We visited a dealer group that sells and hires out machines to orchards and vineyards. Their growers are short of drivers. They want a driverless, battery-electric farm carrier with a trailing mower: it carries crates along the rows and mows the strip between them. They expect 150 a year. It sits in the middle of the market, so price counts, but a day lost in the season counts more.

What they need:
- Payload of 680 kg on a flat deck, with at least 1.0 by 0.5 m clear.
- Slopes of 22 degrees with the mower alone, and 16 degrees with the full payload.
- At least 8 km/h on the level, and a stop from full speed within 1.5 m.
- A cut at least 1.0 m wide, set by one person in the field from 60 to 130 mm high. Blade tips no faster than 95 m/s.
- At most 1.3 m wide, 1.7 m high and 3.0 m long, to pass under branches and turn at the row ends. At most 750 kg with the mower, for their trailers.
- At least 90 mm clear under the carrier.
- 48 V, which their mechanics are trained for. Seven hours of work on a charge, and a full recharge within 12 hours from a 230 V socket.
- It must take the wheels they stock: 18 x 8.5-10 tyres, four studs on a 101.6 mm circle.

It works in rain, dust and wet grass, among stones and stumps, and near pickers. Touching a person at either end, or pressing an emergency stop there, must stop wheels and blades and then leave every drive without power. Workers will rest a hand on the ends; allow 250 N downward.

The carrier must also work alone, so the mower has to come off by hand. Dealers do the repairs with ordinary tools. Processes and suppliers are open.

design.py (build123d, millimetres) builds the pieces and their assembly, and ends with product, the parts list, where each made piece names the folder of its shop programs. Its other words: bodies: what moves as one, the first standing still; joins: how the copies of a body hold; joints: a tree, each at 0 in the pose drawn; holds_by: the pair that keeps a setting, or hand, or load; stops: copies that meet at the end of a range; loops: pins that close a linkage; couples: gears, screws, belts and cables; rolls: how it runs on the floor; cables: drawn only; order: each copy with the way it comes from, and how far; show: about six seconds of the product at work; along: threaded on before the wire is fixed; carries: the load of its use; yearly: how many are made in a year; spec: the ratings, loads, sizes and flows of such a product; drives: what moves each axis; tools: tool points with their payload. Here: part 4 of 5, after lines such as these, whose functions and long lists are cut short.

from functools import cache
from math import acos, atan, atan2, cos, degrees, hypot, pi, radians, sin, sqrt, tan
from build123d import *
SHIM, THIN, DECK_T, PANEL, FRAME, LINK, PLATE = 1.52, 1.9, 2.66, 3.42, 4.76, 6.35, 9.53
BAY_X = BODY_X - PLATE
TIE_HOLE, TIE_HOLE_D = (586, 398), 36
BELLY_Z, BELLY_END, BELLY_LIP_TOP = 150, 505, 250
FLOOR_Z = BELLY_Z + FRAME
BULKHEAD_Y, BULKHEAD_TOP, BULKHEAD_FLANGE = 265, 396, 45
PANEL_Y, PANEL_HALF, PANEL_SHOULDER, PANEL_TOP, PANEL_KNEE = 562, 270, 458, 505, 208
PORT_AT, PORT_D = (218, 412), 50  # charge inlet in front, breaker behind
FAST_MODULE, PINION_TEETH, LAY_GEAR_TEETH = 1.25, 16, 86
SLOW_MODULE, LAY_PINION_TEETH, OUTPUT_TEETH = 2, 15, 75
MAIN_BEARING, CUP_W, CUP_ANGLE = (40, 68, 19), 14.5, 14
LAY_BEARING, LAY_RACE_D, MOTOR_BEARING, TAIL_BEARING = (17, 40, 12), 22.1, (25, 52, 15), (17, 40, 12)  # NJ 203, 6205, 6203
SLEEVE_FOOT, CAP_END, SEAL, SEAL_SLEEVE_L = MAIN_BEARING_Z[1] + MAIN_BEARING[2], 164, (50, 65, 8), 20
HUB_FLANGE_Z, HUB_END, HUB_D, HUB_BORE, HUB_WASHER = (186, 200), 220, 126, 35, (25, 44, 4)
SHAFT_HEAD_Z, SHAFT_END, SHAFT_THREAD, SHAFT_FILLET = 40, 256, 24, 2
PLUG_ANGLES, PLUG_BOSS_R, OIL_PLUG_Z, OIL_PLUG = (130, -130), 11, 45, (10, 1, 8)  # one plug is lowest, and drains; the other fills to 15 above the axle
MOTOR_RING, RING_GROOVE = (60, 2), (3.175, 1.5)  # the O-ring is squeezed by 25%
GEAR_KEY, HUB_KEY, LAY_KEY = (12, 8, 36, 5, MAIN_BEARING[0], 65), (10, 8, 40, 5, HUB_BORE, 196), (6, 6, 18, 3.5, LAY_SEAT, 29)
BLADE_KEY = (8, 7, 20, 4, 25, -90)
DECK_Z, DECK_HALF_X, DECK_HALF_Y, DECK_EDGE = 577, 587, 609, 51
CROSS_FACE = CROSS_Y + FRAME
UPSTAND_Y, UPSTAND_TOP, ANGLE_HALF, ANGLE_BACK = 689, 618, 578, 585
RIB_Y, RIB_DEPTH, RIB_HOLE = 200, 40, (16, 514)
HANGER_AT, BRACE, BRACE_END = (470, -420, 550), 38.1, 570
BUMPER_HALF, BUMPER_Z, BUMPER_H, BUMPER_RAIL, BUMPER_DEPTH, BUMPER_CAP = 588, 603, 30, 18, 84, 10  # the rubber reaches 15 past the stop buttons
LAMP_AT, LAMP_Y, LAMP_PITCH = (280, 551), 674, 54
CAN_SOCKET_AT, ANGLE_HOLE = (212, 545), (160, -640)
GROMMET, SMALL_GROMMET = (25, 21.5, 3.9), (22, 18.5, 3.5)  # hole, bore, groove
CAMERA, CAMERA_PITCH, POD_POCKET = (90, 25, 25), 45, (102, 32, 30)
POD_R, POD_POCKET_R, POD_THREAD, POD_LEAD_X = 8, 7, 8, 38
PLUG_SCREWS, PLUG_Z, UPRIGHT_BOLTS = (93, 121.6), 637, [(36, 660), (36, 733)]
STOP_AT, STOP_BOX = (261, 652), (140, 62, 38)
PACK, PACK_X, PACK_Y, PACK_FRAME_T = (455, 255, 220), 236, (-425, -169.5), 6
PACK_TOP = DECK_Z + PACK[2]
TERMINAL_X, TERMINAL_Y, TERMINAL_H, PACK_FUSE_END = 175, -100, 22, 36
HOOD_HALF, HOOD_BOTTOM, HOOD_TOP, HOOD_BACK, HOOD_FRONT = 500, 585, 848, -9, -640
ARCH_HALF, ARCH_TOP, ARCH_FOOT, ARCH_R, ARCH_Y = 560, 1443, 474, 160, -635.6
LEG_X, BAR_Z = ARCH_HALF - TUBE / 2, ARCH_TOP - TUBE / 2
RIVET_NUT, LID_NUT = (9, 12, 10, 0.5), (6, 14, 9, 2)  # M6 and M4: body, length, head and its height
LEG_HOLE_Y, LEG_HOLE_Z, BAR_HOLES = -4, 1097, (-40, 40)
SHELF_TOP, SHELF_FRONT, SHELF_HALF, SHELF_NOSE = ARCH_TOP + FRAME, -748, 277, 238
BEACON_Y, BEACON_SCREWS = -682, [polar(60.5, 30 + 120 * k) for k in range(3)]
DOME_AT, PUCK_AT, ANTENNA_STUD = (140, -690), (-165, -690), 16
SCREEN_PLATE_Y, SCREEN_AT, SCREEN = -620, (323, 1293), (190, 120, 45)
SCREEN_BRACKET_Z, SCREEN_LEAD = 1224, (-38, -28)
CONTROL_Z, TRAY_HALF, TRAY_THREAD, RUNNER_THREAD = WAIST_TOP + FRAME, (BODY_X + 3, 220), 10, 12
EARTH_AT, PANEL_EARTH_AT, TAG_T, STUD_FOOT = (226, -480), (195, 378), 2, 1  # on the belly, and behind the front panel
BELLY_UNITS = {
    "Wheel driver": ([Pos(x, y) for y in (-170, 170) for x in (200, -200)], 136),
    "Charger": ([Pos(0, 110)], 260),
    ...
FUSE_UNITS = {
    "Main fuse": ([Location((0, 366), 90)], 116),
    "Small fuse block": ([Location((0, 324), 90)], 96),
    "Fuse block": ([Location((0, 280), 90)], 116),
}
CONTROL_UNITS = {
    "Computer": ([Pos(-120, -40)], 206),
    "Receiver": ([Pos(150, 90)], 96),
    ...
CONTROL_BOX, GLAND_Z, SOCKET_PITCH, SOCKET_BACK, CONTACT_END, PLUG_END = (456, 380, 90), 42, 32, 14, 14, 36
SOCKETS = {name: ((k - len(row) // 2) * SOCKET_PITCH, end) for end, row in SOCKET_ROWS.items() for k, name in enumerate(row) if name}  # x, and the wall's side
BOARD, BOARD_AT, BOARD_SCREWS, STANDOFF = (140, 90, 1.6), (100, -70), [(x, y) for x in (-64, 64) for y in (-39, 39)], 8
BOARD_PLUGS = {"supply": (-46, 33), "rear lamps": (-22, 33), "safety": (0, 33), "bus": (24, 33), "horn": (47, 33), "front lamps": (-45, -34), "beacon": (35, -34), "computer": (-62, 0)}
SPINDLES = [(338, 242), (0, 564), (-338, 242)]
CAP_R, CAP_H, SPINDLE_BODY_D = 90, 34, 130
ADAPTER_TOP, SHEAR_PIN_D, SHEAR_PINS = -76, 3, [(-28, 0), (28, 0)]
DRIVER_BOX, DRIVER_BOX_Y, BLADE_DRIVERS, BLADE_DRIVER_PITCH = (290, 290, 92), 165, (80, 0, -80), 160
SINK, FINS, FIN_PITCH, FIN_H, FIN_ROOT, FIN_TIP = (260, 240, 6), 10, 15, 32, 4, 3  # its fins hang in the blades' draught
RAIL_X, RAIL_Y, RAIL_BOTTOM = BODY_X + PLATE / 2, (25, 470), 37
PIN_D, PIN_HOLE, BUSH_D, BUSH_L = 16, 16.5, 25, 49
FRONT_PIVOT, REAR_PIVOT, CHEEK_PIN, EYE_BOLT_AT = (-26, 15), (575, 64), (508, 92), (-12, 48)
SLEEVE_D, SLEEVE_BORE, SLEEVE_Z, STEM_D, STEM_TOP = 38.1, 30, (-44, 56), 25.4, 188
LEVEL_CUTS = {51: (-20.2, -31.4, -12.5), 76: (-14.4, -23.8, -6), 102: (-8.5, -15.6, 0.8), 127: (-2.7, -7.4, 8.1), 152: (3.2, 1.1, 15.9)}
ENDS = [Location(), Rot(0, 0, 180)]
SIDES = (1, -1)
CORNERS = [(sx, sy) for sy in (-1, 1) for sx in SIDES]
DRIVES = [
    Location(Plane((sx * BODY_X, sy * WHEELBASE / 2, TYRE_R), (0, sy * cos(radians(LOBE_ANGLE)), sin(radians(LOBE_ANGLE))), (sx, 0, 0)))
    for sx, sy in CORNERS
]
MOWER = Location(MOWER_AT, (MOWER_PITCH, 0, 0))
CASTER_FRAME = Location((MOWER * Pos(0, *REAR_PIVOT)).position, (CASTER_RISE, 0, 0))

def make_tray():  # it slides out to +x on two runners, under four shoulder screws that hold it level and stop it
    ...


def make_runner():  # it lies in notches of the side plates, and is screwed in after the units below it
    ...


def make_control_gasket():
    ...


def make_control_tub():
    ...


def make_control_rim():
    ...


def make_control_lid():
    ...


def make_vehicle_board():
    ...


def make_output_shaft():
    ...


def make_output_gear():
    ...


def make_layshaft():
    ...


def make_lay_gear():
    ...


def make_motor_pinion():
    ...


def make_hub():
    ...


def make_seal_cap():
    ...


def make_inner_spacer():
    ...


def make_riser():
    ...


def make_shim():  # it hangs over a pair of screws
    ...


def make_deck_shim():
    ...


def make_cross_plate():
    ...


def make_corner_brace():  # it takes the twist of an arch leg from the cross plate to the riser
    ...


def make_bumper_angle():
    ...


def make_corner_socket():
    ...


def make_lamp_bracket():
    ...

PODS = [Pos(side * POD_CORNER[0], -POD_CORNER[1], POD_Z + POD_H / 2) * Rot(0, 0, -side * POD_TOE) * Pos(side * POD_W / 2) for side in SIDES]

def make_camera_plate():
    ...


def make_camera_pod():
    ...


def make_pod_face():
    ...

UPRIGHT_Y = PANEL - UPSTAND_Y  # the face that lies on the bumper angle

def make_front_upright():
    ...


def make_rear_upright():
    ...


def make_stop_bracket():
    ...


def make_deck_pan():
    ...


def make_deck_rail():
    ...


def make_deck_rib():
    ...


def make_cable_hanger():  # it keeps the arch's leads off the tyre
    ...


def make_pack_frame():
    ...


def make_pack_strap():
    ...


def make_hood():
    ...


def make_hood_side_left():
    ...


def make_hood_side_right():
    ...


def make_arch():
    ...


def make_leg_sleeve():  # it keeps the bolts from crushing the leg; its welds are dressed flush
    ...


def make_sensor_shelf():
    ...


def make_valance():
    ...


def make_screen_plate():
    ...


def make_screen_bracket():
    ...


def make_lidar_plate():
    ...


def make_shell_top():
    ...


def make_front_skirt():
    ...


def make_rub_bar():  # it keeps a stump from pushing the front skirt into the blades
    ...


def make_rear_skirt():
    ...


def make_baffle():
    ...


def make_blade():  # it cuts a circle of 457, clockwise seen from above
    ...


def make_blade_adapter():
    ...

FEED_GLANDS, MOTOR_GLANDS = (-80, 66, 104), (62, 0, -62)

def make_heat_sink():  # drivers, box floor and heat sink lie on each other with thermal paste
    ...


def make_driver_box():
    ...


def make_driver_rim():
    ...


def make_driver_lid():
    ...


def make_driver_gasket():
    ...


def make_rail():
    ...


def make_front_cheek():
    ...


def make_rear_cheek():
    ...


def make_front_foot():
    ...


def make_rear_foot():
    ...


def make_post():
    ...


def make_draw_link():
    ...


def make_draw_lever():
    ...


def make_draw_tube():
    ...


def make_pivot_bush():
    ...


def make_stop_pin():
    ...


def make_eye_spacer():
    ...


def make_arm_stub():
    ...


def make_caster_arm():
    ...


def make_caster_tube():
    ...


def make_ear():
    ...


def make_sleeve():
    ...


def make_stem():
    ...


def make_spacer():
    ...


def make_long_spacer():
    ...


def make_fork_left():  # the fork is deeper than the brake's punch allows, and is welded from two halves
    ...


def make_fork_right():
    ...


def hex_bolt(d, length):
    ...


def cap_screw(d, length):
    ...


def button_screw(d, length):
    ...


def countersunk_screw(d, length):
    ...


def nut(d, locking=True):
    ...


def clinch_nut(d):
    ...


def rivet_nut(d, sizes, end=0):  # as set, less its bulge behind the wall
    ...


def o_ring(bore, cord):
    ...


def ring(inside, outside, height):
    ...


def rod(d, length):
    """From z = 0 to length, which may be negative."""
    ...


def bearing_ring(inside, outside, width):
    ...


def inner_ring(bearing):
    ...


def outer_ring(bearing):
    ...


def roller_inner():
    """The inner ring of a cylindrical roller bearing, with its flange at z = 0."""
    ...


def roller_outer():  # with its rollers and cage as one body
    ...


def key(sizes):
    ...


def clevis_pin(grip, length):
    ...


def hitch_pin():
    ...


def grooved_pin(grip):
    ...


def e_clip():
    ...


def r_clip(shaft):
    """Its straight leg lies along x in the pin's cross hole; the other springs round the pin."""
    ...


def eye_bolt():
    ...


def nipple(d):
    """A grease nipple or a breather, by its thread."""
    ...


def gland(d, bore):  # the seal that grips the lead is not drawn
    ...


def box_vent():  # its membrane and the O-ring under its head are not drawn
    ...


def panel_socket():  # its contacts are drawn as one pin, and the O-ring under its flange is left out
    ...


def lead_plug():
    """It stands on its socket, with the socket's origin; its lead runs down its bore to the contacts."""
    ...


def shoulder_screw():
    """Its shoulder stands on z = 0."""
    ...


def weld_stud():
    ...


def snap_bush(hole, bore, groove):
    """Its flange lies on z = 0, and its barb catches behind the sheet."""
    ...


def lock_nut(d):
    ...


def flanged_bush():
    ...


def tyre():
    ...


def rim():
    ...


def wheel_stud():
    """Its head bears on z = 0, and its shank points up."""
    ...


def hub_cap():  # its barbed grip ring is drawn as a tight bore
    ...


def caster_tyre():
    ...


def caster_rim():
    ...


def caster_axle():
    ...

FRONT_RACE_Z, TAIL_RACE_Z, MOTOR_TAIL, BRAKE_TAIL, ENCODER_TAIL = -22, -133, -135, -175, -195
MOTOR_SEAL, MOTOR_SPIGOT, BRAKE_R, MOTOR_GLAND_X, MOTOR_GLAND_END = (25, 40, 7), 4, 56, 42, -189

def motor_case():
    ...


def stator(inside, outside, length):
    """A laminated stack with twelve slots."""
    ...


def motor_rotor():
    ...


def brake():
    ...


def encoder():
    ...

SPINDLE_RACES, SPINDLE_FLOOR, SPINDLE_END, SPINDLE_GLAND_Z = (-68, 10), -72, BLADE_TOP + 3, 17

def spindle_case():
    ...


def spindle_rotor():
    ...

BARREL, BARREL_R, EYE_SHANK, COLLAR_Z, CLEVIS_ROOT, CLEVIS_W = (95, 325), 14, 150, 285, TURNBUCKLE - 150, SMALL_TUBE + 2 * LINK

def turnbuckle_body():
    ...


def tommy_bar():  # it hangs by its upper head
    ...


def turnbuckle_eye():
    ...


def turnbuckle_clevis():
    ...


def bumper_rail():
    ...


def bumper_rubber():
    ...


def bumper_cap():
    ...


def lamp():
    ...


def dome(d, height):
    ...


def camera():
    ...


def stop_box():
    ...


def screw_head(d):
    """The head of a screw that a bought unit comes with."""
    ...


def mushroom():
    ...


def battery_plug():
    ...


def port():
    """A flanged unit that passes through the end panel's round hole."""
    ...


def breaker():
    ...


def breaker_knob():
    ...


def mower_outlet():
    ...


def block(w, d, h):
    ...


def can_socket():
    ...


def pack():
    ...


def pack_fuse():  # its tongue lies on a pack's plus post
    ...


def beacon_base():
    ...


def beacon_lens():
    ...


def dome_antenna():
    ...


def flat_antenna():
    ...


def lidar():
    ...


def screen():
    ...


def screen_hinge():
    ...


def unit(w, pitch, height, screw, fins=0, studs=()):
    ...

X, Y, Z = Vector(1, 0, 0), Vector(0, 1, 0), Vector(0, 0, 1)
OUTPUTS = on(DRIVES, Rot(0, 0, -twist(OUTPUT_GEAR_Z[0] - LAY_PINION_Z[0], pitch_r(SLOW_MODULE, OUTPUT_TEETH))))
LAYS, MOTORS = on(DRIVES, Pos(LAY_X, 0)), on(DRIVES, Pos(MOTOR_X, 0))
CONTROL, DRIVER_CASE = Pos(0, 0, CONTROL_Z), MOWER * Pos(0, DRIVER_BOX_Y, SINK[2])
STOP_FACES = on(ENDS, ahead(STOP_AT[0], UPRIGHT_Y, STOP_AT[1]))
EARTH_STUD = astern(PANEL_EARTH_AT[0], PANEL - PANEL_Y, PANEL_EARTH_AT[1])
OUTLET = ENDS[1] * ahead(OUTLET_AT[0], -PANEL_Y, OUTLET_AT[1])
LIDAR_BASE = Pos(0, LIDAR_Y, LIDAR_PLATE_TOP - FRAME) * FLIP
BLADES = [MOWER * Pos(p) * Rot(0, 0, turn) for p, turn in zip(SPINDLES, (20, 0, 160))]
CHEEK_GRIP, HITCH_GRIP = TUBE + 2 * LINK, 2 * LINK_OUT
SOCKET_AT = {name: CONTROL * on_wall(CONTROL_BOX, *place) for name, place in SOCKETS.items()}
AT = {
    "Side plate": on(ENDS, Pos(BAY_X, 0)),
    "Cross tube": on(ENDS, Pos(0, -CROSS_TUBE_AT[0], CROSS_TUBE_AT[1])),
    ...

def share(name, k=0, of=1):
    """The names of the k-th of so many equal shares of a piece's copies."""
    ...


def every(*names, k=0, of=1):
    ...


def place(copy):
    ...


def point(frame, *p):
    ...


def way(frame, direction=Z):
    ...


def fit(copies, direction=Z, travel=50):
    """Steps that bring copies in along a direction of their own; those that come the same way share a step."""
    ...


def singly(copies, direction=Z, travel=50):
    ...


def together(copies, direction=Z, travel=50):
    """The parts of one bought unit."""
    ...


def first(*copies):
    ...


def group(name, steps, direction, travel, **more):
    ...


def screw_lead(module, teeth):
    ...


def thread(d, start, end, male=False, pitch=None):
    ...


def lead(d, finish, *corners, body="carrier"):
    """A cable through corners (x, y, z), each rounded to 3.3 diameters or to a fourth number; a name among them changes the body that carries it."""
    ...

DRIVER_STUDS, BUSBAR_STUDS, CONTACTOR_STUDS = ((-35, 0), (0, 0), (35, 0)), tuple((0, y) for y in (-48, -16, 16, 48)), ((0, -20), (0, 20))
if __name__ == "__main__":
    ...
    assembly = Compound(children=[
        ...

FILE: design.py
        *[at * roller_outer() for at in AT["Lay outer ring"]],  # Lay outer ring
        *[at * roller_inner() for at in AT["Lay inner ring"]],  # Lay inner ring
        *[at * make_inner_spacer() for at in AT["Inner spacer"]],  # Inner spacer
        *[at * bearing_ring(MAIN_BEARING[0], SEAL[0], SEAL_SLEEVE_L) for at in AT["Seal sleeve"]],  # Seal sleeve
        *[at * make_seal_cap() for at in AT["Seal cap"]],  # Seal cap
        *[at * ring(SEAL[0], SEAL[1] + 0.08, SEAL[2]) for at in AT["Lip seal"]],  # Lip seal
        *[at * cap_screw(6, 20) for at in AT["Cap screw"]],  # Cap screw
        *[at * make_output_shaft() for at in AT["Output shaft"]],  # Output shaft
        *[at * make_output_gear() for at in AT["Output gear"]],  # Output gear
        *[at * key(GEAR_KEY) for at in AT["Gear key"]],  # Gear key
        *[at * key(HUB_KEY) for at in AT["Hub key"]],  # Hub key
        *[at * make_hub() for at in AT["Hub"]],  # Hub
        *[at * wheel_stud() for at in AT["Wheel stud"]],  # Wheel stud
        *[at * ring(*HUB_WASHER) for at in AT["Hub washer"]],  # Hub washer
        *[at * nut(SHAFT_THREAD) for at in AT["Hub nut"]],  # Hub nut
        *[at * hub_cap() for at in AT["Hub cap"]],  # Hub cap
        *[at * rim() for at in AT["Rim"]],  # Rim
        *[at * tyre() for at in AT["Tyre"]],  # Tyre
        *[at * nut(12) for at in AT["Wheel nut"]],  # Wheel nut
        *[at * make_layshaft() for at in AT["Layshaft"]],  # Layshaft
        *[at * key(LAY_KEY) for at in AT["Lay key"]],  # Lay key
        *[at * make_lay_gear() for at in AT["Lay gear"]],  # Lay gear
        *[at * motor_case() for at in AT["Motor case"]],  # Motor case
        *[at * stator(66, 110, 82) for at in AT["Motor stator"]],  # Motor stator
        *[at * ring(*MOTOR_SEAL) for at in AT["Motor seal"]],  # Motor seal
        *[at * motor_rotor() for at in AT["Motor rotor"]],  # Motor rotor
        *[at * outer_ring(MOTOR_BEARING) for at in AT["Motor front outer ring"]],  # Motor front outer ring
        *[at * inner_ring(MOTOR_BEARING) for at in AT["Motor front inner ring"]],  # Motor front inner ring
        *[at * outer_ring(TAIL_BEARING) for at in AT["Motor tail outer ring"]],  # Motor tail outer ring
        *[at * inner_ring(TAIL_BEARING) for at in AT["Motor tail inner ring"]],  # Motor tail inner ring
        *[at * brake() for at in AT["Brake"]],  # Brake
        *[at * ring(TAIL_BEARING[0], 84, 8) for at in AT["Brake disc"]],  # Brake disc
        *[at * encoder() for at in AT["Encoder"]],  # Encoder
        *[at * ring(3, 12, 3) for at in AT["Encoder magnet"]],  # Encoder magnet
        *[at * make_motor_pinion() for at in AT["Motor pinion"]],  # Motor pinion
        *[at * rod(4, 24) for at in AT["Pinion pin"]],  # Pinion pin
        *[at * o_ring(*MOTOR_RING) for at in AT["Motor O-ring"]],  # Motor O-ring
        *[at * cap_screw(6, 20) for at in AT["Motor screw"]],  # Motor screw
        *[at * unit(105, BELLY_UNITS["Wheel driver"][1], 50, 5, studs=DRIVER_STUDS) for at in AT["Wheel driver"]],  # Wheel driver
        *[at * unit(180, BELLY_UNITS["Charger"][1], 90, 5, fins=16) for at in AT["Charger"]],  # Charger
        *[at * unit(100, BELLY_UNITS["Converter"][1], 45, 5, fins=9) for at in AT["Converter"]],  # Converter
        *[at * unit(80, BELLY_UNITS["Horn"][1], 60, 5) for at in AT["Horn"]],  # Horn
        *[at * unit(40, FUSE_UNITS["Main fuse"][1], 42, 5) for at in AT["Main fuse"]],  # Main fuse
        *[at * unit(40, BELLY_UNITS["Minus busbar"][1], 30, 5, studs=BUSBAR_STUDS) for at in AT["Minus busbar"]],  # Minus busbar
        *[at * unit(48, FUSE_UNITS["Fuse block"][1], 42, 5) for at in AT["Fuse block"]],  # Fuse block
        *[at * unit(30, FUSE_UNITS["Small fuse block"][1], 42, 5) for at in AT["Small fuse block"]],  # Small fuse block
        *[at * unit(60, BELLY_UNITS["Contactor"][1], 75, 5, studs=CONTACTOR_STUDS) for at in AT["Contactor"]],  # Contactor
        *[at * cap_screw(5, 10) for at in AT["Unit screw"]],  # Unit screw
        *[at * ring(5.3, 15, TAG_T) for at in AT["Earth tag"]],  # Earth tag
        *[at * cap_screw(5, 8) for at in AT["Earth screw"]],  # Earth screw
        *[at * weld_stud() for at in AT["Earth stud"]],  # Earth stud
        *[at * nut(5) for at in AT["Earth nut"]],  # Earth nut
        *[at * make_runner() for at in AT["Runner"]],  # Runner
        *[at * countersunk_screw(4, 16) for at in AT["Runner screw"]],  # Runner screw
        *[at * make_tray() for at in AT["Tray"]],  # Tray
        *[at * shoulder_screw() for at in AT["Guide screw"]],  # Guide screw
        *[at * button_screw(4, 12) for at in AT["Tray screw"]],  # Tray screw
        *[at * make_control_tub() for at in AT["Control tub"]],  # Control tub
        *[at * make_control_rim() for at in AT["Control rim"]],  # Control rim
        *[at * make_control_lid() for at in AT["Control lid"]],  # Control lid
        *[at * make_control_gasket() for at in AT["Control gasket"]],  # Control gasket
        *[at * unit(150, CONTROL_UNITS["Computer"][1], 60, 4, fins=14) for at in AT["Computer"]],  # Computer
        *[at * unit(60, CONTROL_UNITS["Receiver"][1], 25, 4) for at in AT["Receiver"]],  # Receiver
        *[at * unit(70, CONTROL_UNITS["Modem"][1], 25, 4) for at in AT["Modem"]],  # Modem
        *[at * unit(40, CONTROL_UNITS["Inertial sensor"][1], 20, 4) for at in AT["Inertial sensor"]],  # Inertial sensor
        *[at * unit(50, CONTROL_UNITS["Safety controller"][1], 60, 4) for at in AT["Safety controller"]],  # Safety controller
        *[at * cap_screw(4, 10) for at in AT["Control screw"]],  # Control screw
        *[at * ring(3, 4.2, STANDOFF) for at in AT["Standoff"]],  # Standoff
        *[at * make_vehicle_board() for at in AT["Vehicle board"]],  # Vehicle board
        *[at * button_screw(3, 6) for at in AT["Board screw"]],  # Board screw
        *[at * rivet_nut(4, LID_NUT, 1) for at in AT["Lid nut"]],  # Lid nut
        *[at * button_screw(4, 12) for at in AT["Lid screw"]],  # Lid screw
        *[at * panel_socket() for at in AT["Connector"]],  # Connector
        *[at * lead_plug() for at in AT["Lead plug"]],  # Lead plug
        *[at * panel_socket() for at in AT["Coax socket"]],  # Coax socket
        *[at * lead_plug() for at in AT["Coax plug"]],  # Coax plug
        *[at * lock_nut(12) for at in AT["Connector nut"]],  # Connector nut
        *[at * box_vent() for at in AT["Box vent"]],  # Box vent
        *[at * lock_nut(12) for at in AT["Vent nut"]],  # Vent nut
        *[at * port() for at in AT["Charge inlet"]],  # Charge inlet
        *[at * breaker() for at in AT["Breaker"]],  # Breaker
        *[at * breaker_knob() for at in AT["Breaker knob"]],  # Breaker knob
        *[at * button_screw(4, 16) for at in AT["Port screw"]],  # Port screw
        *[at * nut(4) for at in AT["Port nut"]],  # Port nut
        *[at * mower_outlet() for at in AT["Mower outlet"]],  # Mower outlet
        *[at * block(52, 26, 45) for at in AT["Mower plug"]],  # Mower plug
        *[at * button_screw(5, 16) for at in AT["Outlet screw"]],  # Outlet screw
        *[at * nut(5) for at in AT["Outlet nut"]],  # Outlet nut
        *[at * can_socket() for at in AT["CAN socket"]],  # CAN socket
        *[at * lock_nut(12) for at in AT["CAN socket nut"]],  # CAN socket nut
        *[at * make_riser() for at in AT["Riser"]],  # Riser
        *[at * make_shim() for at in AT["Shim"]],  # Shim
        *[at * make_deck_shim() for at in AT["Deck shim"]],  # Deck shim
        *[at * make_cross_plate() for at in AT["Cross plate"]],  # Cross plate
        *[at * make_corner_brace() for at in AT["Corner brace"]],  # Corner brace
        *[at * make_bumper_angle() for at in AT["Bumper angle"]],  # Bumper angle
        *[at * make_corner_socket() for at in AT["Corner socket"]],  # Corner socket
        *[at * make_lamp_bracket() for at in AT["Lamp bracket"]],  # Lamp bracket
        *[at * make_camera_plate() for at in AT["Camera plate"]],  # Camera plate
        *[at * button_screw(8, 16) for at in AT["Riser screw"]],  # Riser screw
        *[at * button_screw(8, 20) for at in AT["Deck screw"]],  # Deck screw
        *[at * nut(8, False) for at in AT["Rail nut"]],  # Rail nut
        *[at * lamp() for at in AT["Lamp"]],  # Lamp
        *[at * dome(22, 5) for at in AT["Lamp lens"]],  # Lamp lens
        *[at * button_screw(4, 16) for at in AT["Lamp screw"]],  # Lamp screw
        *[at * nut(4) for at in AT["Lamp nut"]],  # Lamp nut
        *[at * make_camera_pod() for at in AT["Camera pod"]],  # Camera pod
        *[at * make_pod_face() for at in AT["Pod face"]],  # Pod face
        *[at * camera() for at in AT["Camera"]],  # Camera
        *[at * cap_screw(3, 16) for at in AT["Camera screw"]],  # Camera screw
        *[at * button_screw(4, 10) for at in AT["Face screw"]],  # Face screw
        *[at * button_screw(4, 10) for at in AT["Pod screw"]],  # Pod screw
        *[at * bumper_rail() for at in AT["Bumper rail"]],  # Bumper rail
        *[at * bumper_rubber() for at in AT["Bumper rubber"]],  # Bumper rubber
        *[at * bumper_cap() for at in AT["Bumper cap"]],  # Bumper cap
        *[at * button_screw(5, 12) for at in AT["Edge screw"]],  # Edge screw
        *[at * make_front_upright() for at in AT["Front upright"]],  # Front upright
        *[at * button_screw(5, 12) for at in AT["Upright screw"]],  # Upright screw
        *[at * nut(5) for at in AT["Upright nut"]],  # Upright nut
        *[at * make_rear_upright() for at in AT["Rear upright"]],  # Rear upright
        *[at * make_stop_bracket() for at in AT["Stop bracket"]],  # Stop bracket
        *[at * button_screw(5, 16) for at in AT["Bracket screw"]],  # Bracket screw
        *[at * stop_box() for at in AT["Stop box"]],  # Stop box
        *[at * dome(26, 6) for at in AT["Black button"]],  # Black button
        *[at * dome(26, 6) for at in AT["White button"]],  # White button
        *[at * mushroom() for at in AT["Stop button"]],  # Stop button
        *[at * screw_head(7) for at in AT["Stop lid screw"]],  # Stop lid screw
        *[at * button_screw(5, 12) for at in AT["Stop box screw"]],  # Stop box screw
        *[at * battery_plug() for at in AT["Battery plug"]],  # Battery plug
        *[at * button_screw(5, 12) for at in AT["Plug screw"]],  # Plug screw
        *[at * make_deck_pan() for at in AT["Deck pan"]],  # Deck pan
        *[at * make_deck_rail() for at in AT["Deck rail"]],  # Deck rail
        *[at * make_deck_rib() for at in AT["Deck rib"]],  # Deck rib
        *[at * make_cable_hanger() for at in AT["Cable hanger"]],  # Cable hanger
        *[at * clinch_nut(6) for at in AT["Deck nut"]],  # Deck nut
        *[at * make_pack_frame() for at in AT["Pack frame"]],  # Pack frame
        *[at * ring(6.4, 22, 1.6) for at in AT["Frame washer"]],  # Frame washer
        *[at * nut(6, False) for at in AT["Frame nut"]],  # Frame nut
        *[at * pack() for at in AT["Battery pack"]],  # Battery pack
        *[at * pack_fuse() for at in AT["Pack fuse"]],  # Pack fuse
        *[at * hex_bolt(8, 12) for at in AT["Post bolt"]],  # Post bolt
        *[at * rod(6, -250) for at in AT["Tie rod"]],  # Tie rod
        *[at * make_pack_strap() for at in AT["Pack strap"]],  # Pack strap
        *[at * nut(6) for at in AT["Strap nut"]],  # Strap nut
        *[at * make_hood() for at in AT["Hood"]],  # Hood
        *[at * make_hood_side_left() for at in AT["Hood side left"]],  # Hood side left
        *[at * make_hood_side_right() for at in AT["Hood side right"]],  # Hood side right
        *[at * clinch_nut(6) for at in AT["Hood nut"]],  # Hood nut
        *[at * ring(6.4, 20, HOOD_BOTTOM - DECK_Z) for at in AT["Hood spacer"]],  # Hood spacer
        *[at * button_screw(6, 20) for at in AT["Hood screw"]],  # Hood screw
        *[at * make_arch() for at in AT["Arch"]],  # Arch
        *[at * make_sensor_shelf() for at in AT["Sensor shelf"]],  # Sensor shelf
        *[at * make_valance() for at in AT["Valance"]],  # Valance
        *[at * make_screen_plate() for at in AT["Screen plate"]],  # Screen plate
        *[at * make_leg_sleeve() for at in AT["Leg sleeve"]],  # Leg sleeve
        *[at * rivet_nut(6, RIVET_NUT) for at in AT["Rivet nut"]],  # Rivet nut
        *[at * button_screw(8, 75) for at in AT["Leg bolt"]],  # Leg bolt
        *[at * nut(8) for at in AT["Leg nut"]],  # Leg nut
        *[at * snap_bush(*GROMMET) for at in AT["Snap bush"]],  # Snap bush
        *[at * snap_bush(*SMALL_GROMMET) for at in AT["Small snap bush"]],  # Small snap bush
        *[at * snap_bush(*SMALL_GROMMET[:2], THIN + 0.4) for at in AT["Thin snap bush"]],  # Thin snap bush
        *[at * beacon_base() for at in AT["Beacon base"]],  # Beacon base
        *[at * beacon_lens() for at in AT["Beacon lens"]],  # Beacon lens
        *[at * button_screw(4, 8) for at in AT["Beacon screw"]],  # Beacon screw
        *[at * dome_antenna() for at in AT["Dome antenna"]],  # Dome antenna
        *[at * flat_antenna() for at in AT["Flat antenna"]],  # Flat antenna
        *[at * lock_nut(ANTENNA_STUD) for at in AT["Antenna nut"]],  # Antenna nut
        *[at * make_lidar_plate() for at in AT["Lidar plate"]],  # Lidar plate
        *[at * lidar() for at in AT["Lidar"]],  # Lidar
        *[at * dome(44, 24) for at in AT["Lidar dome"]],  # Lidar dome
        *[at * countersunk_screw(3, 10) for at in AT["Lidar screw"]],  # Lidar screw
        *[at * button_screw(6, 16) for at in AT["Lidar plate screw"]],  # Lidar plate screw
        *[at * screen() for at in AT["Screen"]],  # Screen
        *[at * block(153, 87, 2) for at in AT["Screen glass"]],  # Screen glass

        *[at * screen_hinge() for at in AT["Screen hinge"]],  # Screen hinge
        *[at * screw_head(9) for at in AT["Hinge screw"]],  # Hinge screw
        *[at * block(8, 26, 4) for at in AT["Screen latch"]],  # Screen latch
        *[at * button_screw(4, 12) for at in AT["Screen screw"]],  # Screen screw
        *[at * make_screen_bracket() for at in AT["Screen bracket"]],  # Screen bracket
        *[at * make_shell_top() for at in AT["Shell top"]],  # Shell top
        *[at * make_front_skirt() for at in AT["Front skirt"]],  # Front skirt
        *[at * make_rear_skirt() for at in AT["Rear skirt"]],  # Rear skirt
        *[at * make_rub_bar() for at in AT["Rub bar"]],  # Rub bar
        *[at * make_baffle() for at in AT["Baffle"]],  # Baffle
        *[at * spindle_case() for at in AT["Spindle case"]],  # Spindle case
        *[at * stator(74, 120, 53) for at in AT["Spindle stator"]],  # Spindle stator
        *[at * outer_ring(MOTOR_BEARING) for at in AT["Spindle outer ring"]],  # Spindle outer ring
        *[at * inner_ring(MOTOR_BEARING) for at in AT["Spindle inner ring"]],  # Spindle inner ring
        *[at * spindle_rotor() for at in AT["Spindle rotor"]],  # Spindle rotor
        *[at * hex_bolt(8, 16) for at in AT["Spindle bolt"]],  # Spindle bolt
        *[at * key(BLADE_KEY) for at in AT["Blade key"]],  # Blade key
        *[at * make_blade_adapter() for at in AT["Blade adapter"]],  # Blade adapter
        *[at * rod(SHEAR_PIN_D, 14) for at in AT["Shear pin"]],  # Shear pin
        *[at * make_blade() for at in AT["Blade"]],  # Blade
        *[at * ring(10.5, 23, 2.5) for at in AT["Blade washer"]],  # Blade washer
        *[at * hex_bolt(10, 30) for at in AT["Blade bolt"]],  # Blade bolt
        *[at * make_heat_sink() for at in AT["Heat sink"]],  # Heat sink
        *[at * make_driver_box() for at in AT["Driver box"]],  # Driver box
        *[at * make_driver_rim() for at in AT["Driver rim"]],  # Driver rim
        *[at * make_driver_lid() for at in AT["Driver lid"]],  # Driver lid
        *[at * make_driver_gasket() for at in AT["Driver gasket"]],  # Driver gasket
        *[at * unit(75, BLADE_DRIVER_PITCH, 55, 5) for at in AT["Blade driver"]],  # Blade driver
        *[at * cap_screw(5, 20) for at in AT["Driver screw"]],  # Driver screw
        *[at * gland(20, 13) for at in AT["Driver gland"]],  # Driver gland
        *[at * lock_nut(20) for at in AT["Driver gland nut"]],  # Driver gland nut
        *[at * gland(25, 18) for at in AT["Motor gland"]],  # Motor gland
        *[at * lock_nut(25) for at in AT["Motor gland nut"]],  # Motor gland nut
        *[at * make_rail() for at in AT["Rail"]],  # Rail
        *[at * make_front_cheek() for at in AT["Front cheek"]],  # Front cheek
        *[at * make_rear_cheek() for at in AT["Rear cheek"]],  # Rear cheek
        *[at * make_front_foot() for at in AT["Front foot"]],  # Front foot
        *[at * make_rear_foot() for at in AT["Rear foot"]],  # Rear foot
        *[at * make_post() for at in AT["Post"]],  # Post
        *[at * hex_bolt(8, 16) for at in AT["Foot bolt"]],  # Foot bolt
        *[at * eye_bolt() for at in AT["Eye bolt"]],  # Eye bolt
        *[at * nut(10, False) for at in AT["Eye nut"]],  # Eye nut
        *[at * make_draw_lever() for at in AT["Draw lever"]],  # Draw lever
        *[at * make_draw_link() for at in AT["Draw link"]],  # Draw link
        *[at * make_draw_tube() for at in AT["Draw tube"]],  # Draw tube
        *[at * make_stop_pin() for at in AT["Stop pin"]],  # Stop pin
        *[at * make_pivot_bush() for at in AT["Pivot bush"]],  # Pivot bush
        *[at * make_arm_stub() for at in AT["Arm stub"]],  # Arm stub
        *[at * make_caster_arm() for at in AT["Caster arm"]],  # Caster arm
        *[at * make_caster_tube() for at in AT["Caster tube"]],  # Caster tube
        *[at * make_ear() for at in AT["Ear"]],  # Ear
        *[at * make_sleeve() for at in AT["Sleeve"]],  # Sleeve
        *[at * nipple(6) for at in AT["Grease nipple"]],  # Grease nipple
        *[at * flanged_bush() for at in AT["Stem bush"]],  # Stem bush
        *[at * make_stem() for at in AT["Stem"]],  # Stem
        *[at * make_fork_left() for at in AT["Fork left"]],  # Fork left
        *[at * make_fork_right() for at in AT["Fork right"]],  # Fork right
        *[at * make_spacer() for at in AT["Spacer"]],  # Spacer
        *[at * make_long_spacer() for at in AT["Long spacer"]],  # Long spacer
        *[at * r_clip(STEM_D) for at in AT["Stem clip"]],  # Stem clip
        *[at * caster_tyre() for at in AT["Caster tyre"]],  # Caster tyre
        *[at * caster_rim() for at in AT["Caster rim"]],  # Caster rim
        *[at * caster_axle() for at in AT["Caster axle"]],  # Caster axle
        *[at * hex_bolt(12, 120) for at in AT["Axle bolt"]],  # Axle bolt
        *[at * nut(12) for at in AT["Axle nut"]],  # Axle nut
        *[at * turnbuckle_body() for at in AT["Turnbuckle body"]],  # Turnbuckle body
        *[at * turnbuckle_eye() for at in AT["Turnbuckle eye"]],  # Turnbuckle eye
        *[at * tommy_bar() for at in AT["Tommy bar"]],  # Tommy bar
        *[at * turnbuckle_clevis() for at in AT["Turnbuckle clevis"]],  # Turnbuckle clevis
        *[at * make_eye_spacer() for at in AT["Eye spacer"]],  # Eye spacer
        *[at * clevis_pin(CHEEK_GRIP, 75) for at in AT["Pivot pin"]],  # Pivot pin
        *[at * grooved_pin(CLEVIS_W) for at in AT["Clevis pin"]],  # Clevis pin
        *[at * e_clip() for at in AT["Pin ring"]],  # Pin ring
        *[at * hitch_pin() for at in AT["Hitch pin"]],  # Hitch pin
        *[at * r_clip(PIN_D) for at in AT["Pin clip"]],  # Pin clip
    ])

STEEL, STRONG_STEEL = "mild steel S235", "structural steel S355"
GREEN, RED, WHITE, GREY = "#237a38 paint", "#a5161f paint", "white paint", "grey paint"
WHEEL = "wheel with lug tyre 18 x 8.5-10, 6 ply, rated 500 kg, four holes on 101.6"
WHEEL_MOTOR = "brushless servo motor 48 V 2 kW, 6.4 N m at 3000 rpm, 13 N m peak, IP65, with shaft oil seal, spring holding brake 20 N m with hand release, and encoder"
TAPER_BEARING, ROLLER_BEARING = "tapered roller bearing 32008 X, 40 x 68 x 19", "cylindrical roller bearing NJ 203 C3, 17 x 40 x 12"
BLADE_MOTOR = "brushless mower deck motor 48 V 1.8 kW, 4.8 N m at 3600 rpm, sealed, with Hall sensors"
CASTER_WHEEL = "ribbed caster wheel 240 x 80 with sealed ball bearings and axle sleeve"
TURNBUCKLE_UNIT = "turnbuckle M20 with eye, clevis, sliding tommy bar and jam nut, self-locking screw"
BREAKER, MOWER_PLUG = "sealed rotary battery breaker 48 V 400 A", "two-pole power socket with latching plug, 175 A, 280 A peak"
LAMP, BEACON = "LED work lamp 12 V 6 W", "amber LED strobe beacon 12 V 10 W"
SAFETY_EDGE, STOP_STATION = "contact safety edge on an aluminium rail, 8k2, with 66 mm of rubber, switching within 12 mm", "control station with latching emergency stop, two opening contacts, and two push buttons"
LIDAR, SCREEN_UNIT = "lidar 360 x 59 deg, Ethernet, 12 V 7 W", "touchscreen 7 inch 1024 x 600, 12 V 8 W, sealed"
WHEELS = ["front left", "front right", "rear left", "rear right"]
HANDS, BLADE_NAMES = ["left", "right"], ["left blade", "middle blade", "right blade"]
HEIGHTS = ["front height", "rear height"]
MOTOR_FIXED = ("Motor case", "Motor stator", "Motor seal", "Motor front outer ring", "Motor tail outer ring", "Brake", "Encoder")
MOTOR_TURNING = ("Motor rotor", "Motor front inner ring", "Motor tail inner ring", "Brake disc", "Encoder magnet")
MOTOR_TORQUE, MOTOR_PEAK, MOTOR_RPM, GEAR_EFFICIENCY = 6.4, 13, 3000, 0.96
SOCKET_THREADS, PLUG_THREADS = [thread(12, (0, 0, a), (0, 0, b), True, 1) for a, b in ((0, -SOCKET_BACK), (3, 12))], [thread(12, (0, 0, 4), (0, 0, 12.2), pitch=1)]


def made(name, material, finish, **more):
    return {"folder": name.lower().replace(" ", "_"), "material": material, "finish": finish, **more}


def sold(name, finish, grams, **more):
    return {"bought": name, "finish": finish, "grams": grams, **more}


# The pivot and hitch pins lie loose in their eyes, each captive between its head and its clip
PINS, PIN_EYES = every("Pivot pin", "Hitch pin"), ["shell"] * 5 + ["draw frame"] * 2


def drive_bolt(copy, end):
    """Those under the bulkhead's flange come down beside it."""
    if abs(place(copy).position.Y) > BULKHEAD_Y + BULKHEAD_FLANGE + 10:
        return fit([copy], Z, 60)[0]
    return {"put": [copy], "path": [way(place(copy), 215 * Z), [0, end * 45, 0], [0, 0, 350]]}


def drive_steps(k):
    own = lambda *names: every(*names, k=k, of=4)
    cups, cones, lay_outers, lay_inners = (own(f"{kind} ring") for kind in ("Main outer", "Main inner", "Lay outer", "Lay inner"))
    name, inboard, outboard = WHEELS[k], way(DRIVES[k], -Z), way(DRIVES[k])
    return group(f"{name} drive", [
        *first(*own("Gear case")),
        *fit(lay_outers[1:], -Z, 100),
        *fit(cups, -Z, 110),
        *fit(own("Breather", "Oil plug")),
        *group(f"{name} output shaft", first(*own("Output shaft")) + fit(own("Gear key")) + fit(own("Output gear"), Z, 220) + fit(cones[:1], Z, 190), inboard, 260),
        *fit(own("Inner spacer"), Z, 170),
        *fit(cones[1:], -Z, 140),
        *singly(own("Seal sleeve", "Seal cap", "Lip seal"), Z, 120),
        *fit(own("Cap screw")),
        {"put": own("Hub key"), "path": [way(OUTPUTS[k], 5.2 * X), way(OUTPUTS[k], 90 * Z)]},
        *group(f"{name} hub", first(*own("Hub")) + fit(own("Wheel stud"), -Z), outboard, 100),
        *singly(own("Hub washer", "Hub nut")),
        *group(f"{name} layshaft", first(*own("Layshaft")) + fit(own("Lay key")) + fit(own("Lay gear"), -Z) + fit(lay_inners), inboard, 90,
               lead=screw_lead(SLOW_MODULE, LAY_PINION_TEETH), at=point(LAYS[k])),
        *fit(own("Case dowel"), -Z),
        *group(f"{name} cover", first(*own("Gear cover")) + fit(lay_outers[:1], -Z), inboard, 40),
        *fit(own("Case screw")),
        *fit(own("Motor O-ring"), -Z),
        *group(f"{name} motor", first(*own(*MOTOR_FIXED, *MOTOR_TURNING)) + singly(own("Motor pinion", "Pinion pin")), inboard, 45,
               lead=-screw_lead(FAST_MODULE, PINION_TEETH), at=point(MOTORS[k])),
        *fit(own("Motor screw"), Z, 30),
    ], outboard, 220) + [drive_bolt(copy, CORNERS[k][1]) for copy in own("Drive bolt")]


def end_steps(k):
    own = lambda *names: every(*names, k=k, of=2)
    return group(f"end frame {k + 1}", [
        *first(*own("Cross plate")),
        *fit(own("Riser"), -Y),
        *fit(own("Corner brace"), Y),
        *fit(own("Camera plate", "Corner socket"), -Y),
        *fit(own("Bumper angle")),
        *fit(own("Lamp bracket"), -Y),
        *fit(share("Snap bush", k, 6)),
    ], Z, 250)


def panel_steps(k):
    own = lambda *names: every(*names, k=k, of=2)
    front = singly(["Earth stud-1", "Earth tag-2", "Earth nut-1"], Z, 20) + fit(["Charge inlet-1"], Z, 90)
    rear = together(every("Breaker", "Breaker knob"), Z, 90) + together(every("Mower outlet", "Mower plug")) + fit(share("Outlet screw")) + fit(share("Outlet nut"))
    steps = first(*own("End panel")) + (front, rear)[k] + fit(own("Port screw")) + fit(own("Port nut"), Z, 70)
    return group(f"end panel {k + 1}", steps, way(ENDS[k], -Y), 150) + fit(own("Panel screw"))


def pod_steps(k):
    own = lambda *names: every(*names, k=k, of=4)
    steps = first(*own("Camera pod")) + fit(own("Camera")) + fit(own("Camera screw")) + fit(own("Pod face"), -Y) + fit(own("Face screw"))
    return group(f"pod {k + 1}", steps, way(ENDS[k // 2], -Y), 150) + fit(own("Pod screw"))


def end_fittings(k):
    own = lambda *names: every(*names, k=k, of=2)
    stop = first(*own("Stop bracket")) + together(own("Stop box", "Black button", "White button", "Stop button", "Stop lid screw")) + fit(own("Stop box screw"))
    return [
        *[step for n in (2 * k, 2 * k + 1) for step in together(every("Lamp", "Lamp lens", k=n, of=4), Z, 100) + pod_steps(n)],
        *fit(own("Lamp screw")),
        *fit(own("Lamp nut"), Z, 20),
        *together(own("Bumper rail", "Bumper rubber", "Bumper cap")),
        *fit(own("Edge screw")),
        *fit([("Front upright-1", "Rear upright-1")[k]]),
        *group(f"stop {k + 1}", stop, Z, 60),
        *fit(own("Bracket screw")),
    ]


def rail_steps(k):
    own = lambda *names: every(*names, k=k, of=2)
    cheeks = [step for copy in own("Front cheek", "Rear cheek") for step in fit([copy], X if int(copy[-1]) % 2 else -X)]
    posts = singly(share("Post")) if k else []
    return group(f"{HANDS[k]} rail", first(*own("Rail")) + posts + cheeks + fit(own("Front foot", "Rear foot"), -Z), way(MOWER), 80)


def blade_steps(k):
    own = lambda *names: every(*names, k=k, of=3)
    motor = first(*own("Spindle case", "Spindle stator", "Spindle outer ring", "Spindle inner ring", "Spindle rotor"))
    key_in = {"put": own("Blade key"), "path": [way(BLADES[k], 4.5 * X), way(BLADES[k], -40 * Z)]}
    return [
        *group(f"{BLADE_NAMES[k]} motor", [*motor, key_in], way(MOWER), 130),
        *fit(own("Spindle bolt")),
        *group(f"{BLADE_NAMES[k]} adapter", first(*own("Blade adapter")) + fit(own("Shear pin"), -Z), way(MOWER, -Z), 60),
        *fit(own("Blade"), -Z),
        *singly(own("Blade washer", "Blade bolt")),
    ]


def caster_steps(k):
    own = lambda *names: every(*names, k=k, of=2)
    fork = first(*own("Stem")) + fit(own("Fork left"), X) + fit(own("Fork right"), -X) + fit(own("Spacer")[:1], Z, 270)
    fork += together(own("Caster tyre", "Caster rim", "Caster axle"), -Y, 200) + fit(own("Axle bolt"), Z, 130) + fit(own("Axle nut"))
    return group(f"{HANDS[k]} caster", fork, way(CASTER_FRAME, -Z), 260) + singly(own("Spacer")[1:] + own("Long spacer"), Z, 140) + fit(own("Stem clip"), X)


def pinned(pins, clips):
    return singly(pins, Z, 90) + singly([f"Pin clip-{n}" for n in clips], X, 40)


def level_cut(height):
    return dict(zip(["hitch", *HEIGHTS], LEVEL_CUTS[height]))


def hinge(name, parent, child, frame, direction=Z, **more):
    return {"name": name, "type": "hinge", "on": parent, "moves": child, "at": point(frame), "axis": way(frame, direction), **more}


BLACK, LIVE, EARTH = "black rubber", "#c0202a plastic", "#7fa81e plastic"
GLAND_LINE = CONTROL_Z + GLAND_Z
PLUG_Y, POLE_Z, TERMINAL_Z = UPRIGHT_Y + PANEL + 12.5, (PLUG_Z - 13, PLUG_Z + 13), PACK_TOP + 13
BREAKER_STUD, TRAY_GAP_Y, RISING_Y = (-PORT_AT[0], PANEL_Y - 59, PORT_AT[1]), 240, 254


def seen(frame, *corners):
    return [(*point(frame, *c[:3]), *c[3:]) for c in corners]


def stud(name, k, x, y, height):
    """A point on the k-th copy of a unit."""
    return tuple(point(AT[name][k], x, y, height))


def hop(d, finish, a, b, z):
    """A lead that rises from a, crosses at this height, and comes down on b."""
    return lead(d, finish, a, (*a[:2], z), (*b[:2], z), b)


def to_socket(name, y=RISING_Y):
    """The last two corners of a lead that is plugged into the control box."""
    x, end = SOCKETS[name]
    return [(x, end * y, GLAND_LINE), point(SOCKET_AT[name], 0, 0, CONTACT_END)]


def rising(name, z):
    """From the belly, at this height, up past the tray to a socket."""
    x, end = SOCKETS[name]
    return [(x, end * RISING_Y, z), *to_socket(name)]


def from_fuse(name, side, lane, rise=0, out=21):
    """From a fuse block's end to the corner where the lead turns back past the tongue."""
    (at,), pitch = FUSE_UNITS[name]
    return [(side * x, -BELLY_END - out, at.position.Y + rise) for x in (pitch / 2 - 8, lane)]


def pack_leads(side):
    plus, minus = (side * PACK_X + pole * TERMINAL_X for pole in SIDES)
    front, rear = (y + TERMINAL_Y for y in PACK_Y)
    outer, inner = side * (sum(PLUG_SCREWS) / 2 + 60), side * (sum(PLUG_SCREWS) / 2 - 60)
    lane, low, high = side * 8, *POLE_Z
    red, black = {
        1: ([(330, -650, 745), (345, PLUG_Y, low)], [(240, -600, 770), (325, -595, 690), (275, PLUG_Y, high)]),
        -1: ([(-140, -622, 695), (-430, -640, 765), (-480, PLUG_Y, low)], [(-425, -600, 690), (-380, PLUG_Y, high)]),
    }[side]
    (x, y, z), rib_x, rib_z, drop = BREAKER_STUD, side * RIB_HOLE[0], RIB_HOLE[1], side * 1.5 * SOCKET_PITCH
    bar = stud("Minus busbar", 0, 0, -side * 16, 44)
    return [
        *[lead(15, finish, (pole, rear - 10, TERMINAL_Z), (pole, front + 10, TERMINAL_Z)) for finish, pole in ((LIVE, plus), (BLACK, minus))],
        lead(15, LIVE, (plus, front - PACK_FUSE_END, TERMINAL_Z), (plus, -608, TERMINAL_Z), *red, (outer, PLUG_Y, low)),
        lead(15, BLACK, (minus, front - 10, TERMINAL_Z), (minus, -600, TERMINAL_Z), *black, (outer, PLUG_Y, high)),
        lead(12, LIVE, (inner, PLUG_Y, low), (lane, PLUG_Y, low, 38), (lane, -586, low), (lane, -586, 528), (lane, -510, 528), (rib_x, -440, rib_z), (rib_x, 359 + side * 9, rib_z),
             (x + 14 + side * 7, 376 + side * 8, rib_z), (x + 14 + side * 7, y - 42, rib_z), (x + 14 + side * 7, y - 42, z), (x + 14 + side * 7, y, z)),
        lead(12, BLACK, (inner, PLUG_Y, high), (lane, PLUG_Y, high, 38), (lane, -571, high), (lane, -571, 543), (lane, -512, 543), (drop, -450, 516),
             (drop, -TRAY_GAP_Y, 516), (drop, -TRAY_GAP_Y, 372), (*bar[:2], 372), bar),
    ]


def belly_leads():
    x, y, z = BREAKER_STUD
    minus = lambda dx, dy=0: stud("Minus busbar", 0, dy, -dx, 44 if abs(dx) == 48 else 30)
    driver = lambda k, across, along=0: stud("Wheel driver", k, across * (1 if k % 2 == 0 else -1), along, 64)
    contactor = lambda k, dy: stud("Contactor", k, 0, dy, 89)
    down_on = lambda b, z: [(*b[:2], z), b]
    charger = lambda dx, height, out: [stud("Charger", 0, dx, -122, height), stud("Charger", 0, dx, -122 - out, height)]
    converter = lambda dy, dx: [stud("Converter", 0, 50, dy, 25), stud("Converter", 0, dx, dy, 25)]
    main, small = (FUSE_UNITS[name][0][0].position.Y for name in ("Main fuse", "Small fuse block"))
    earth = STUD_FOOT + TAG_T
    leads = [
        lead(12, LIVE, (x - 14, y, z), (x - 14, y - 42, z), (x - 14, y - 42, 326), (-130, 250, 348), (-130, -420, 348), *from_fuse("Main fuse", -1, 130)[::-1]),
        lead(12, LIVE, *from_fuse("Main fuse", 1, 96), (96, -420, 350), (96, -320, 350), *down_on(contactor(0, -20), 320)),
        lead(6, LIVE, (32, -BELLY_END - 21, main - 20), (32, -BELLY_END - 21, small + 15)),
        hop(12, LIVE, contactor(0, 20), contactor(1, 20), 290),
        lead(12, LIVE, *from_fuse("Fuse block", -1, 98, 12), (-98, -440, 312), (-98, -320, 312), *down_on(contactor(1, -20), 312)),
        *[lead(10, LIVE, *from_fuse("Fuse block", side, 116, -12), (side * 116, -440, 306), (side * 116, -330, 306), *down_on(driver(k, -35, -5), 306)) for k, side in enumerate(SIDES)],
        *[hop(10, BLACK, minus(side * 48), driver(k, 0, -5), 285) for k, side in enumerate(SIDES)],
        *[hop(10, finish, driver(k, across, 5), driver(k + 2, across), 255) for k in range(2) for finish, across in ((LIVE, -35), (BLACK, 0))],
        hop(5, BLACK, driver(2, 35, -3), driver(0, 35, 3), 245), hop(5, BLACK, driver(0, 35, -3), driver(1, 35, -3), 305), hop(5, BLACK, driver(1, 35, 3), driver(3, 35), 245),
        lead(9, BLACK, (PORT_AT[0], 45 - PANEL_Y, z), (PORT_AT[0], -470, z), (PORT_AT[0], -470, 340), (135, 40, 340), (135, 40, 200), stud("Charger", 0, 90, -70, 200 - FLOOR_Z)),
        lead(3, EARTH, (EARTH_AT[0] + 6, 59 - PANEL_Y, z), (EARTH_AT[0] + 6, EARTH_AT[1], z), (EARTH_AT[0] + 6, EARTH_AT[1], FLOOR_Z + TAG_T)),
        lead(3, EARTH, *seen(EARTH_STUD, (0, -6.5, earth), (0, -6.5, 40)), (EARTH_AT[0] - 6, EARTH_AT[1], 290), (EARTH_AT[0] - 6, EARTH_AT[1], FLOOR_Z + TAG_T)),
        lead(7, LIVE, *from_fuse("Small fuse block", 1, 92, 4), (92, -420, 334), (80, -40, 334), *charger(80, 55, 28)[::-1]),
        lead(7, BLACK, *charger(0, 78, 68), minus(0)),
        lead(5, LIVE, *from_fuse("Small fuse block", -1, 88, 4), (-88, -420, 334), (-125, -20, 334), *converter(-20, 75)[::-1]),
        lead(5, BLACK, *converter(-38, 90), stud("Converter", 0, 90, -38, 75), *down_on(minus(-62, 8), FLOOR_Z + 75)),
    ]
    for k, (sx, sy) in enumerate(CORNERS):
        (px, py, pz), (ex, ey, ez) = point(MOTORS[k], MOTOR_GLAND_X, 0, MOTOR_GLAND_END), point(MOTORS[k], 0, 0, ENCODER_TAIL)
        leads += [
            lead(18, BLACK, (px, py, pz), (sx * 30, py, pz), (sx * 30, sy * 320, pz + 4), (sx * 185, sy * 214, pz + 4), (sx * 185, sy * 214, FLOOR_Z + 50)),
            lead(6, BLACK, (ex, ey, ez), (sx * 60, ey, ez), (sx * 60, sy * 350, ez), (sx * 225, sy * 220, ez), (sx * 225, sy * 220, FLOOR_Z + 50)),
        ]
    ox, oy, oz = point(OUTLET, 0, 14, 16)
    from_outlet = lambda dx, z: [(ox + dx, oy, oz), (ox + dx, oy, oz + 42), (ox + dx, 490, oz + 42), (ox + dx, 490, z)]
    can, horn, inhibit = driver(2, 35, 3), stud("Horn", 0, 18, 0, 60), stud("Charger", 0, -85, 100, 90)
    return leads + [
        lead(12, LIVE, *from_outlet(12, 345), (190, 260, 324), (150, -250, 324), (112, -440, 324), *from_fuse("Fuse block", 1, 104, 12)[::-1]),
        lead(12, BLACK, *from_outlet(-12, 350), (120, 260, 350), *down_on(minus(32, 10), 350)),
        lead(8, BLACK, stud("Converter", 0, 18, 50, 25), stud("Converter", 0, 18, 85, 25), stud("Converter", 0, 18, 85, 215), *rising("supply", 372)),
        lead(5, BLACK, can, (*can[:2], 372), *rising("driver bus", 372)),
        lead(4, BLACK, horn, (*horn[:2], 384), *rising("horn", 384)),
        lead(4, BLACK, inhibit, (*inhibit[:2], 330), *rising("interlock", 350)),
        *[lead(5, BLACK, *[stud("Contactor", k, dx, 0, height) for dx, height in ((-30, 45), (-50, 45), (-50, 215))], *rising(f"contactor {k + 1}", 384)) for k in range(2)],
    ]


def end_leads(k):
    """Cameras, lamps, stop box and bumper edge of one end."""
    end, turn, name = ENDS[k], (-1, 1)[k], ("front", "rear")[k]

    def inward(d, corners, socket):
        *corners, last = seen(end, *corners)
        x = SOCKETS[f"{name} {socket}"][0]
        return lead(d, BLACK, *corners, last, (last[0], turn * 450, last[2]), (x, turn * 370, last[2]), (x, turn * 330, last[2]), *to_socket(f"{name} {socket}", 285))

    leads = []
    for pod, side, reach in zip(PODS, SIDES, (80, 58)):
        n, x, z = 1 + (side * turn < 0), side * LAMP_AT[0], LAMP_AT[1]
        leads.append(inward(5, seen(pod, (POD_LEAD_X, POD_POCKET[2], 0), (POD_LEAD_X, reach, 0)), f"camera {n}"))
        leads.append(inward(4, [(x, -LAMP_Y, z), (x, -652, z), (side * 245, -652, 532), (side * 180, -652, 532)], f"lamp {n}"))
    (x, y, z), (hx, hy) = point(STOP_FACES[0], -STOP_BOX[0] / 2 - 18, 0, 16), ANGLE_HOLE
    box = [(x, y, z), (x - 17, y, z), (x - 17, y, z + 45), (hx, hy, z + 45), (hx, hy, 555)]
    edge = [(0, -UPSTAND_Y, BUMPER_Z), (0, hy, BUMPER_Z), (-hx, hy, BUMPER_Z), (-hx, hy, 549)]
    return leads + [inward(5, box, "stop"), inward(5, edge, "edge")]


def arch_leads():
    def down_leg(side, inset, y, drop, under, in_hanger, above, socket):
        """Down the leg, under its socket and the cross plate, through the hanger and in at the waist."""
        x, z = side * (HANGER_AT[0] + in_hanger[0]), HANGER_AT[2] + in_hanger[1]
        return [(side * (LEG_X + inset), y, drop), (side * under, y, drop), (side * under, y, 505), (side * under, -560, 505), (x, HANGER_AT[1] - 50, z), (x, HANGER_AT[1] + 35, z),
                (x, -260, GLAND_LINE + 20 + above), (side * 280, -260, GLAND_LINE + above), *to_socket(socket, 260)]

    def along_bar(side, x, y, z, inset):
        return [(x, y, z), (side * (LEG_X + inset), y, z, ARCH_R)]

    low, high, aft, stud_end = BAR_Z - 5.5, BAR_Z + 5.5, ARCH_Y + 12, SHELF_TOP - 18
    sx, sy = SCREEN_AT[0] + SCREEN_LEAD[0], SCREEN_PLATE_Y + SCREEN_LEAD[1]
    lx, ly, lz = point(LIDAR_BASE, -52, 0, 14)
    return [
        lead(10, BLACK, (sx, sy, SCREEN_AT[1] - SCREEN[1] / 2), (sx, sy, 1192, 30.5), (405, -634, 1204), (420, -634, LEG_HOLE_Z + 8), (470, ARCH_Y + LEG_HOLE_Y, LEG_HOLE_Z),
             (LEG_X + 11, ARCH_Y + LEG_HOLE_Y, LEG_HOLE_Z), (LEG_X + 11, ARCH_Y - 12, 900), *down_leg(1, 11, ARCH_Y - 12, 415, 460, (-4, -2), 0, "screen")),
        lead(5, BLACK, (*DOME_AT, stud_end), (*DOME_AT, low), (42, DOME_AT[1], low), *along_bar(1, 42, aft, low, -10), *down_leg(1, -10, aft, 440, 481, (6, -1), 28, "GNSS")),
        lead(5, BLACK, (0, BEACON_Y, SHELF_TOP), (0, BEACON_Y, high), (38, BEACON_Y, high), *along_bar(1, 38, aft, high, 0), *down_leg(1, 0, aft, 430, 472, (3, 6), 48, "beacon")),
        lead(5, BLACK, (*PUCK_AT, stud_end), (*PUCK_AT, low), (-42, PUCK_AT[1], low), *along_bar(-1, -42, aft, low, -10), *down_leg(-1, -10, aft, 440, 478, (4, -2), 0, "LTE")),
        lead(6, BLACK, (lx, ly, lz), (-135, ly, lz), (-135, -706, lz), (-135, -706, high), (-38, -706, high), *along_bar(-1, -38, aft, high, 2),
             *down_leg(-1, 2, aft, 425, 466, (-4, 3), 28, "lidar")),
    ]


def control_leads():
    """Inside the control box, in its own coordinates."""
    inside = lambda d, *corners: lead(d, BLACK, *seen(CONTROL, *corners))
    wall, board_top, unit_top = CONTROL_BOX[1] / 2 - SOCKET_BACK, STANDOFF + BOARD[2], THIN + 25

    def behind(name, run=10):
        x, end = SOCKETS[name]
        return [(x, end * y, GLAND_Z) for y in (wall, wall - run)]

    def on_plug(name, shift=0, z=GLAND_Z):
        return [(BOARD_AT[0] + BOARD_PLUGS[name][0] + shift, BOARD_AT[1] + BOARD_PLUGS[name][1], height) for height in (z, board_top)]

    computer_y, safety_y = (CONTROL_UNITS[name][0][0].position.Y for name in ("Computer", "Safety controller"))
    to_safety = {"contactor 2": -28, "front stop": -16, "front edge": -4, "contactor 1": 8, "interlock": -26, "rear stop": -10, "rear edge": 6}
    to_board = {"front lamp 1": ("front lamps", -2.5), "front lamp 2": ("front lamps", 2.5), "beacon": ("beacon", 0), "supply": ("supply", 0), "rear lamp 1": ("rear lamps", -2.5),
                "rear lamp 2": ("rear lamps", 2.5), "driver bus": ("bus", -2.5), "mower bus": ("bus", 2.5), "horn": ("horn", 0)}
    return [
        *[inside(4, behind(name)[0], (x, computer_y + end * 95, GLAND_Z)) for name, (x, end) in SOCKETS.items() if "camera" in name or name == "lidar"],
        *[inside(4, *behind(name), (x, SOCKETS[name][1] * 146, GLAND_Z), (x, safety_y + SOCKETS[name][1] * 40, GLAND_Z)) for name, x in to_safety.items()],
        *[inside(4, *behind(name), *on_plug(*plug)) for name, plug in to_board.items()],
        inside(3, *behind("LTE", 14), (-192, -150, 74), (46, 70, 74), (46, 70, unit_top)),
        inside(3, *behind("GNSS"), (178, -120, GLAND_Z), (178, 40, 54), (160, 60, 54), (160, 60, unit_top)),
        inside(5, *behind("screen", 16), (180, -125, 62), (20, -100, 62), (-10, -100, 54), (-45, -100, 54)),
        inside(6, (-45, BOARD_AT[1], 32), *on_plug("computer", z=32)),
        inside(5, (15, 20, 30), (BOARD_AT[0], 20, 30), *on_plug("safety", z=30)),
        inside(4, (-45, -18, 20), (60, -18, 20), (60, 50, 20)),
        inside(4, (-45, -18, 12), (135, -18, 12), (135, 50, 12)),
        inside(4, (-120, 55, 14), (-120, 110, 14)),
    ]


def mower_leads():
    front, back, face, z = DRIVER_BOX_Y - DRIVER_BOX[1] / 2, DRIVER_BOX_Y + 72, DRIVER_BOX_Y - 72, SINK[2] + GLAND_Z
    into = lambda x: ["shell", *seen(MOWER, (x, front - 75, z), (x, face, z))]
    px, py, pz = point(OUTLET, 0, -59, 16)
    cx, cy, cz = point(AT["CAN socket"][0], 0, 0, 28)
    on_shell = lambda d, finish, *corners: lead(d, finish, *seen(MOWER, *corners), body="shell")
    (x, y), middle, bus = SPINDLES[0], SPINDLES[1][1], SOCKETS["mower bus"][0]
    leads = [
        *[lead(12, BLACK, (px + dx, py, pz), (px + dx, py, 245), *into(gland_x)) for dx, gland_x in zip((-8, 8), FEED_GLANDS[1:])],
        lead(6, BLACK, (cx, cy, cz), (cx, cy + 60, cz), (cx, cy + 50, 400), (cx + 40, cy + 30, 250), *into(FEED_GLANDS[0])),
        lead(6, BLACK, (cx, CROSS_FACE - 10, cz), (cx, 520, cz), (cx, 490, 565), (bus, 400, 565), (bus, 340, 565), *to_socket("mower bus", 285)),
        on_shell(17, BLACK, (0, back, z), (0, 440, z), (170, 445, SPINDLE_GLAND_Z), (170, middle, SPINDLE_GLAND_Z), (CAP_R + 18, middle, SPINDLE_GLAND_Z)),
    ]
    for side in SIDES:
        eye, hole_z = RAIL_X + CHEEK_GRIP / 2 + 25, TIE_HOLE[1] - TIE_HOLE_D / 2 + 7
        leads += [
            on_shell(17, BLACK, (side * MOTOR_GLANDS[0], back, z), (side * MOTOR_GLANDS[0], 400, z), (side * 172, 400, SPINDLE_GLAND_Z), (side * 172, y, SPINDLE_GLAND_Z),
                     (side * (x - CAP_R - 18), y, SPINDLE_GLAND_Z)),
            *[on_shell(d, finish, *[(side * across, DRIVER_BOX_Y + along, 30) for across in (37.5, BLADE_DRIVERS[0] - 37.5)]) for d, finish, along in ((10, LIVE, -50), (10, BLACK, -30), (4, BLACK, 30))],
            # sleeved safety lanyard
            lead(14, "#3a3a3a plastic", (side * BAY_X, TIE_HOLE[0], hole_z), (side * 335, TIE_HOLE[0], hole_z), (side * 340, 680, 280), "shell",
                 *seen(MOWER, (side * eye, EYE_BOLT_AT[0] - 7, 145, 42), (side * eye, EYE_BOLT_AT[0] - 7, EYE_BOLT_AT[1]))),
        ]
    return leads


CABLES = [*pack_leads(1), *pack_leads(-1), *belly_leads(), *end_leads(0), *end_leads(1), *arch_leads(), *control_leads(), *mower_leads()]

product = {
    "name": "Autonomous farm carrier with trailing mower",
    "yearly": 150,
    "pieces": {
        "Side plate": made("Side plate", STEEL, GREEN),
        "Cross tube": made("Cross tube", STEEL, GREEN),
        "Belly pan": made("Belly pan", STEEL, GREEN),
        "Bulkhead": made("Bulkhead", STEEL, GREEN),
        "Panel carrier": made("Panel carrier", STEEL, GREEN),
        "End panel": made("End panel", STEEL, GREEN),
        "Hitch bracket": made("Hitch bracket", STRONG_STEEL, GREEN),
        "Panel screw": {"bought": "ISO7380 M6x10"},
        "Hitch bolt": {"bought": "ISO4017 M10x20"},

        "Gear case": made("Gear case", "aluminium A356", "aluminium"),  # heat-treated to T6
        "Gear cover": made("Gear cover", "aluminium 6061-T6", "aluminium"),
        "Case dowel": {"bought": "ISO2338 6x16"},
        "Case screw": {"bought": "ISO4762 M6x20"},
        "Drive bolt": {"bought": "ISO4017 M10x45"},
        "Breather": sold("gearbox breather M8", "brass", 8, threads=[thread(8, (0, 0, 0), (0, 0, -7), True)]),
        "Oil plug": sold("taper plug with hexagon socket DIN 906 M10x1", "zinc steel", 4, material="mild steel S235",
                         threads=[thread(OIL_PLUG[0], (0, 0, 0), (0, 0, -OIL_PLUG[2]), True, OIL_PLUG[1])]),
        "Main outer ring": sold(TAPER_BEARING, "steel", 90, material="bearing steel 100Cr6"),
        "Main inner ring": sold(TAPER_BEARING, "steel", 185, material="bearing steel 100Cr6"),
        "Lay outer ring": sold(ROLLER_BEARING, "steel", 54, material="bearing steel 100Cr6"),
        "Lay inner ring": sold(ROLLER_BEARING, "steel", 16, material="bearing steel 100Cr6"),
        "Inner spacer": made("Inner spacer", STEEL, "steel"),
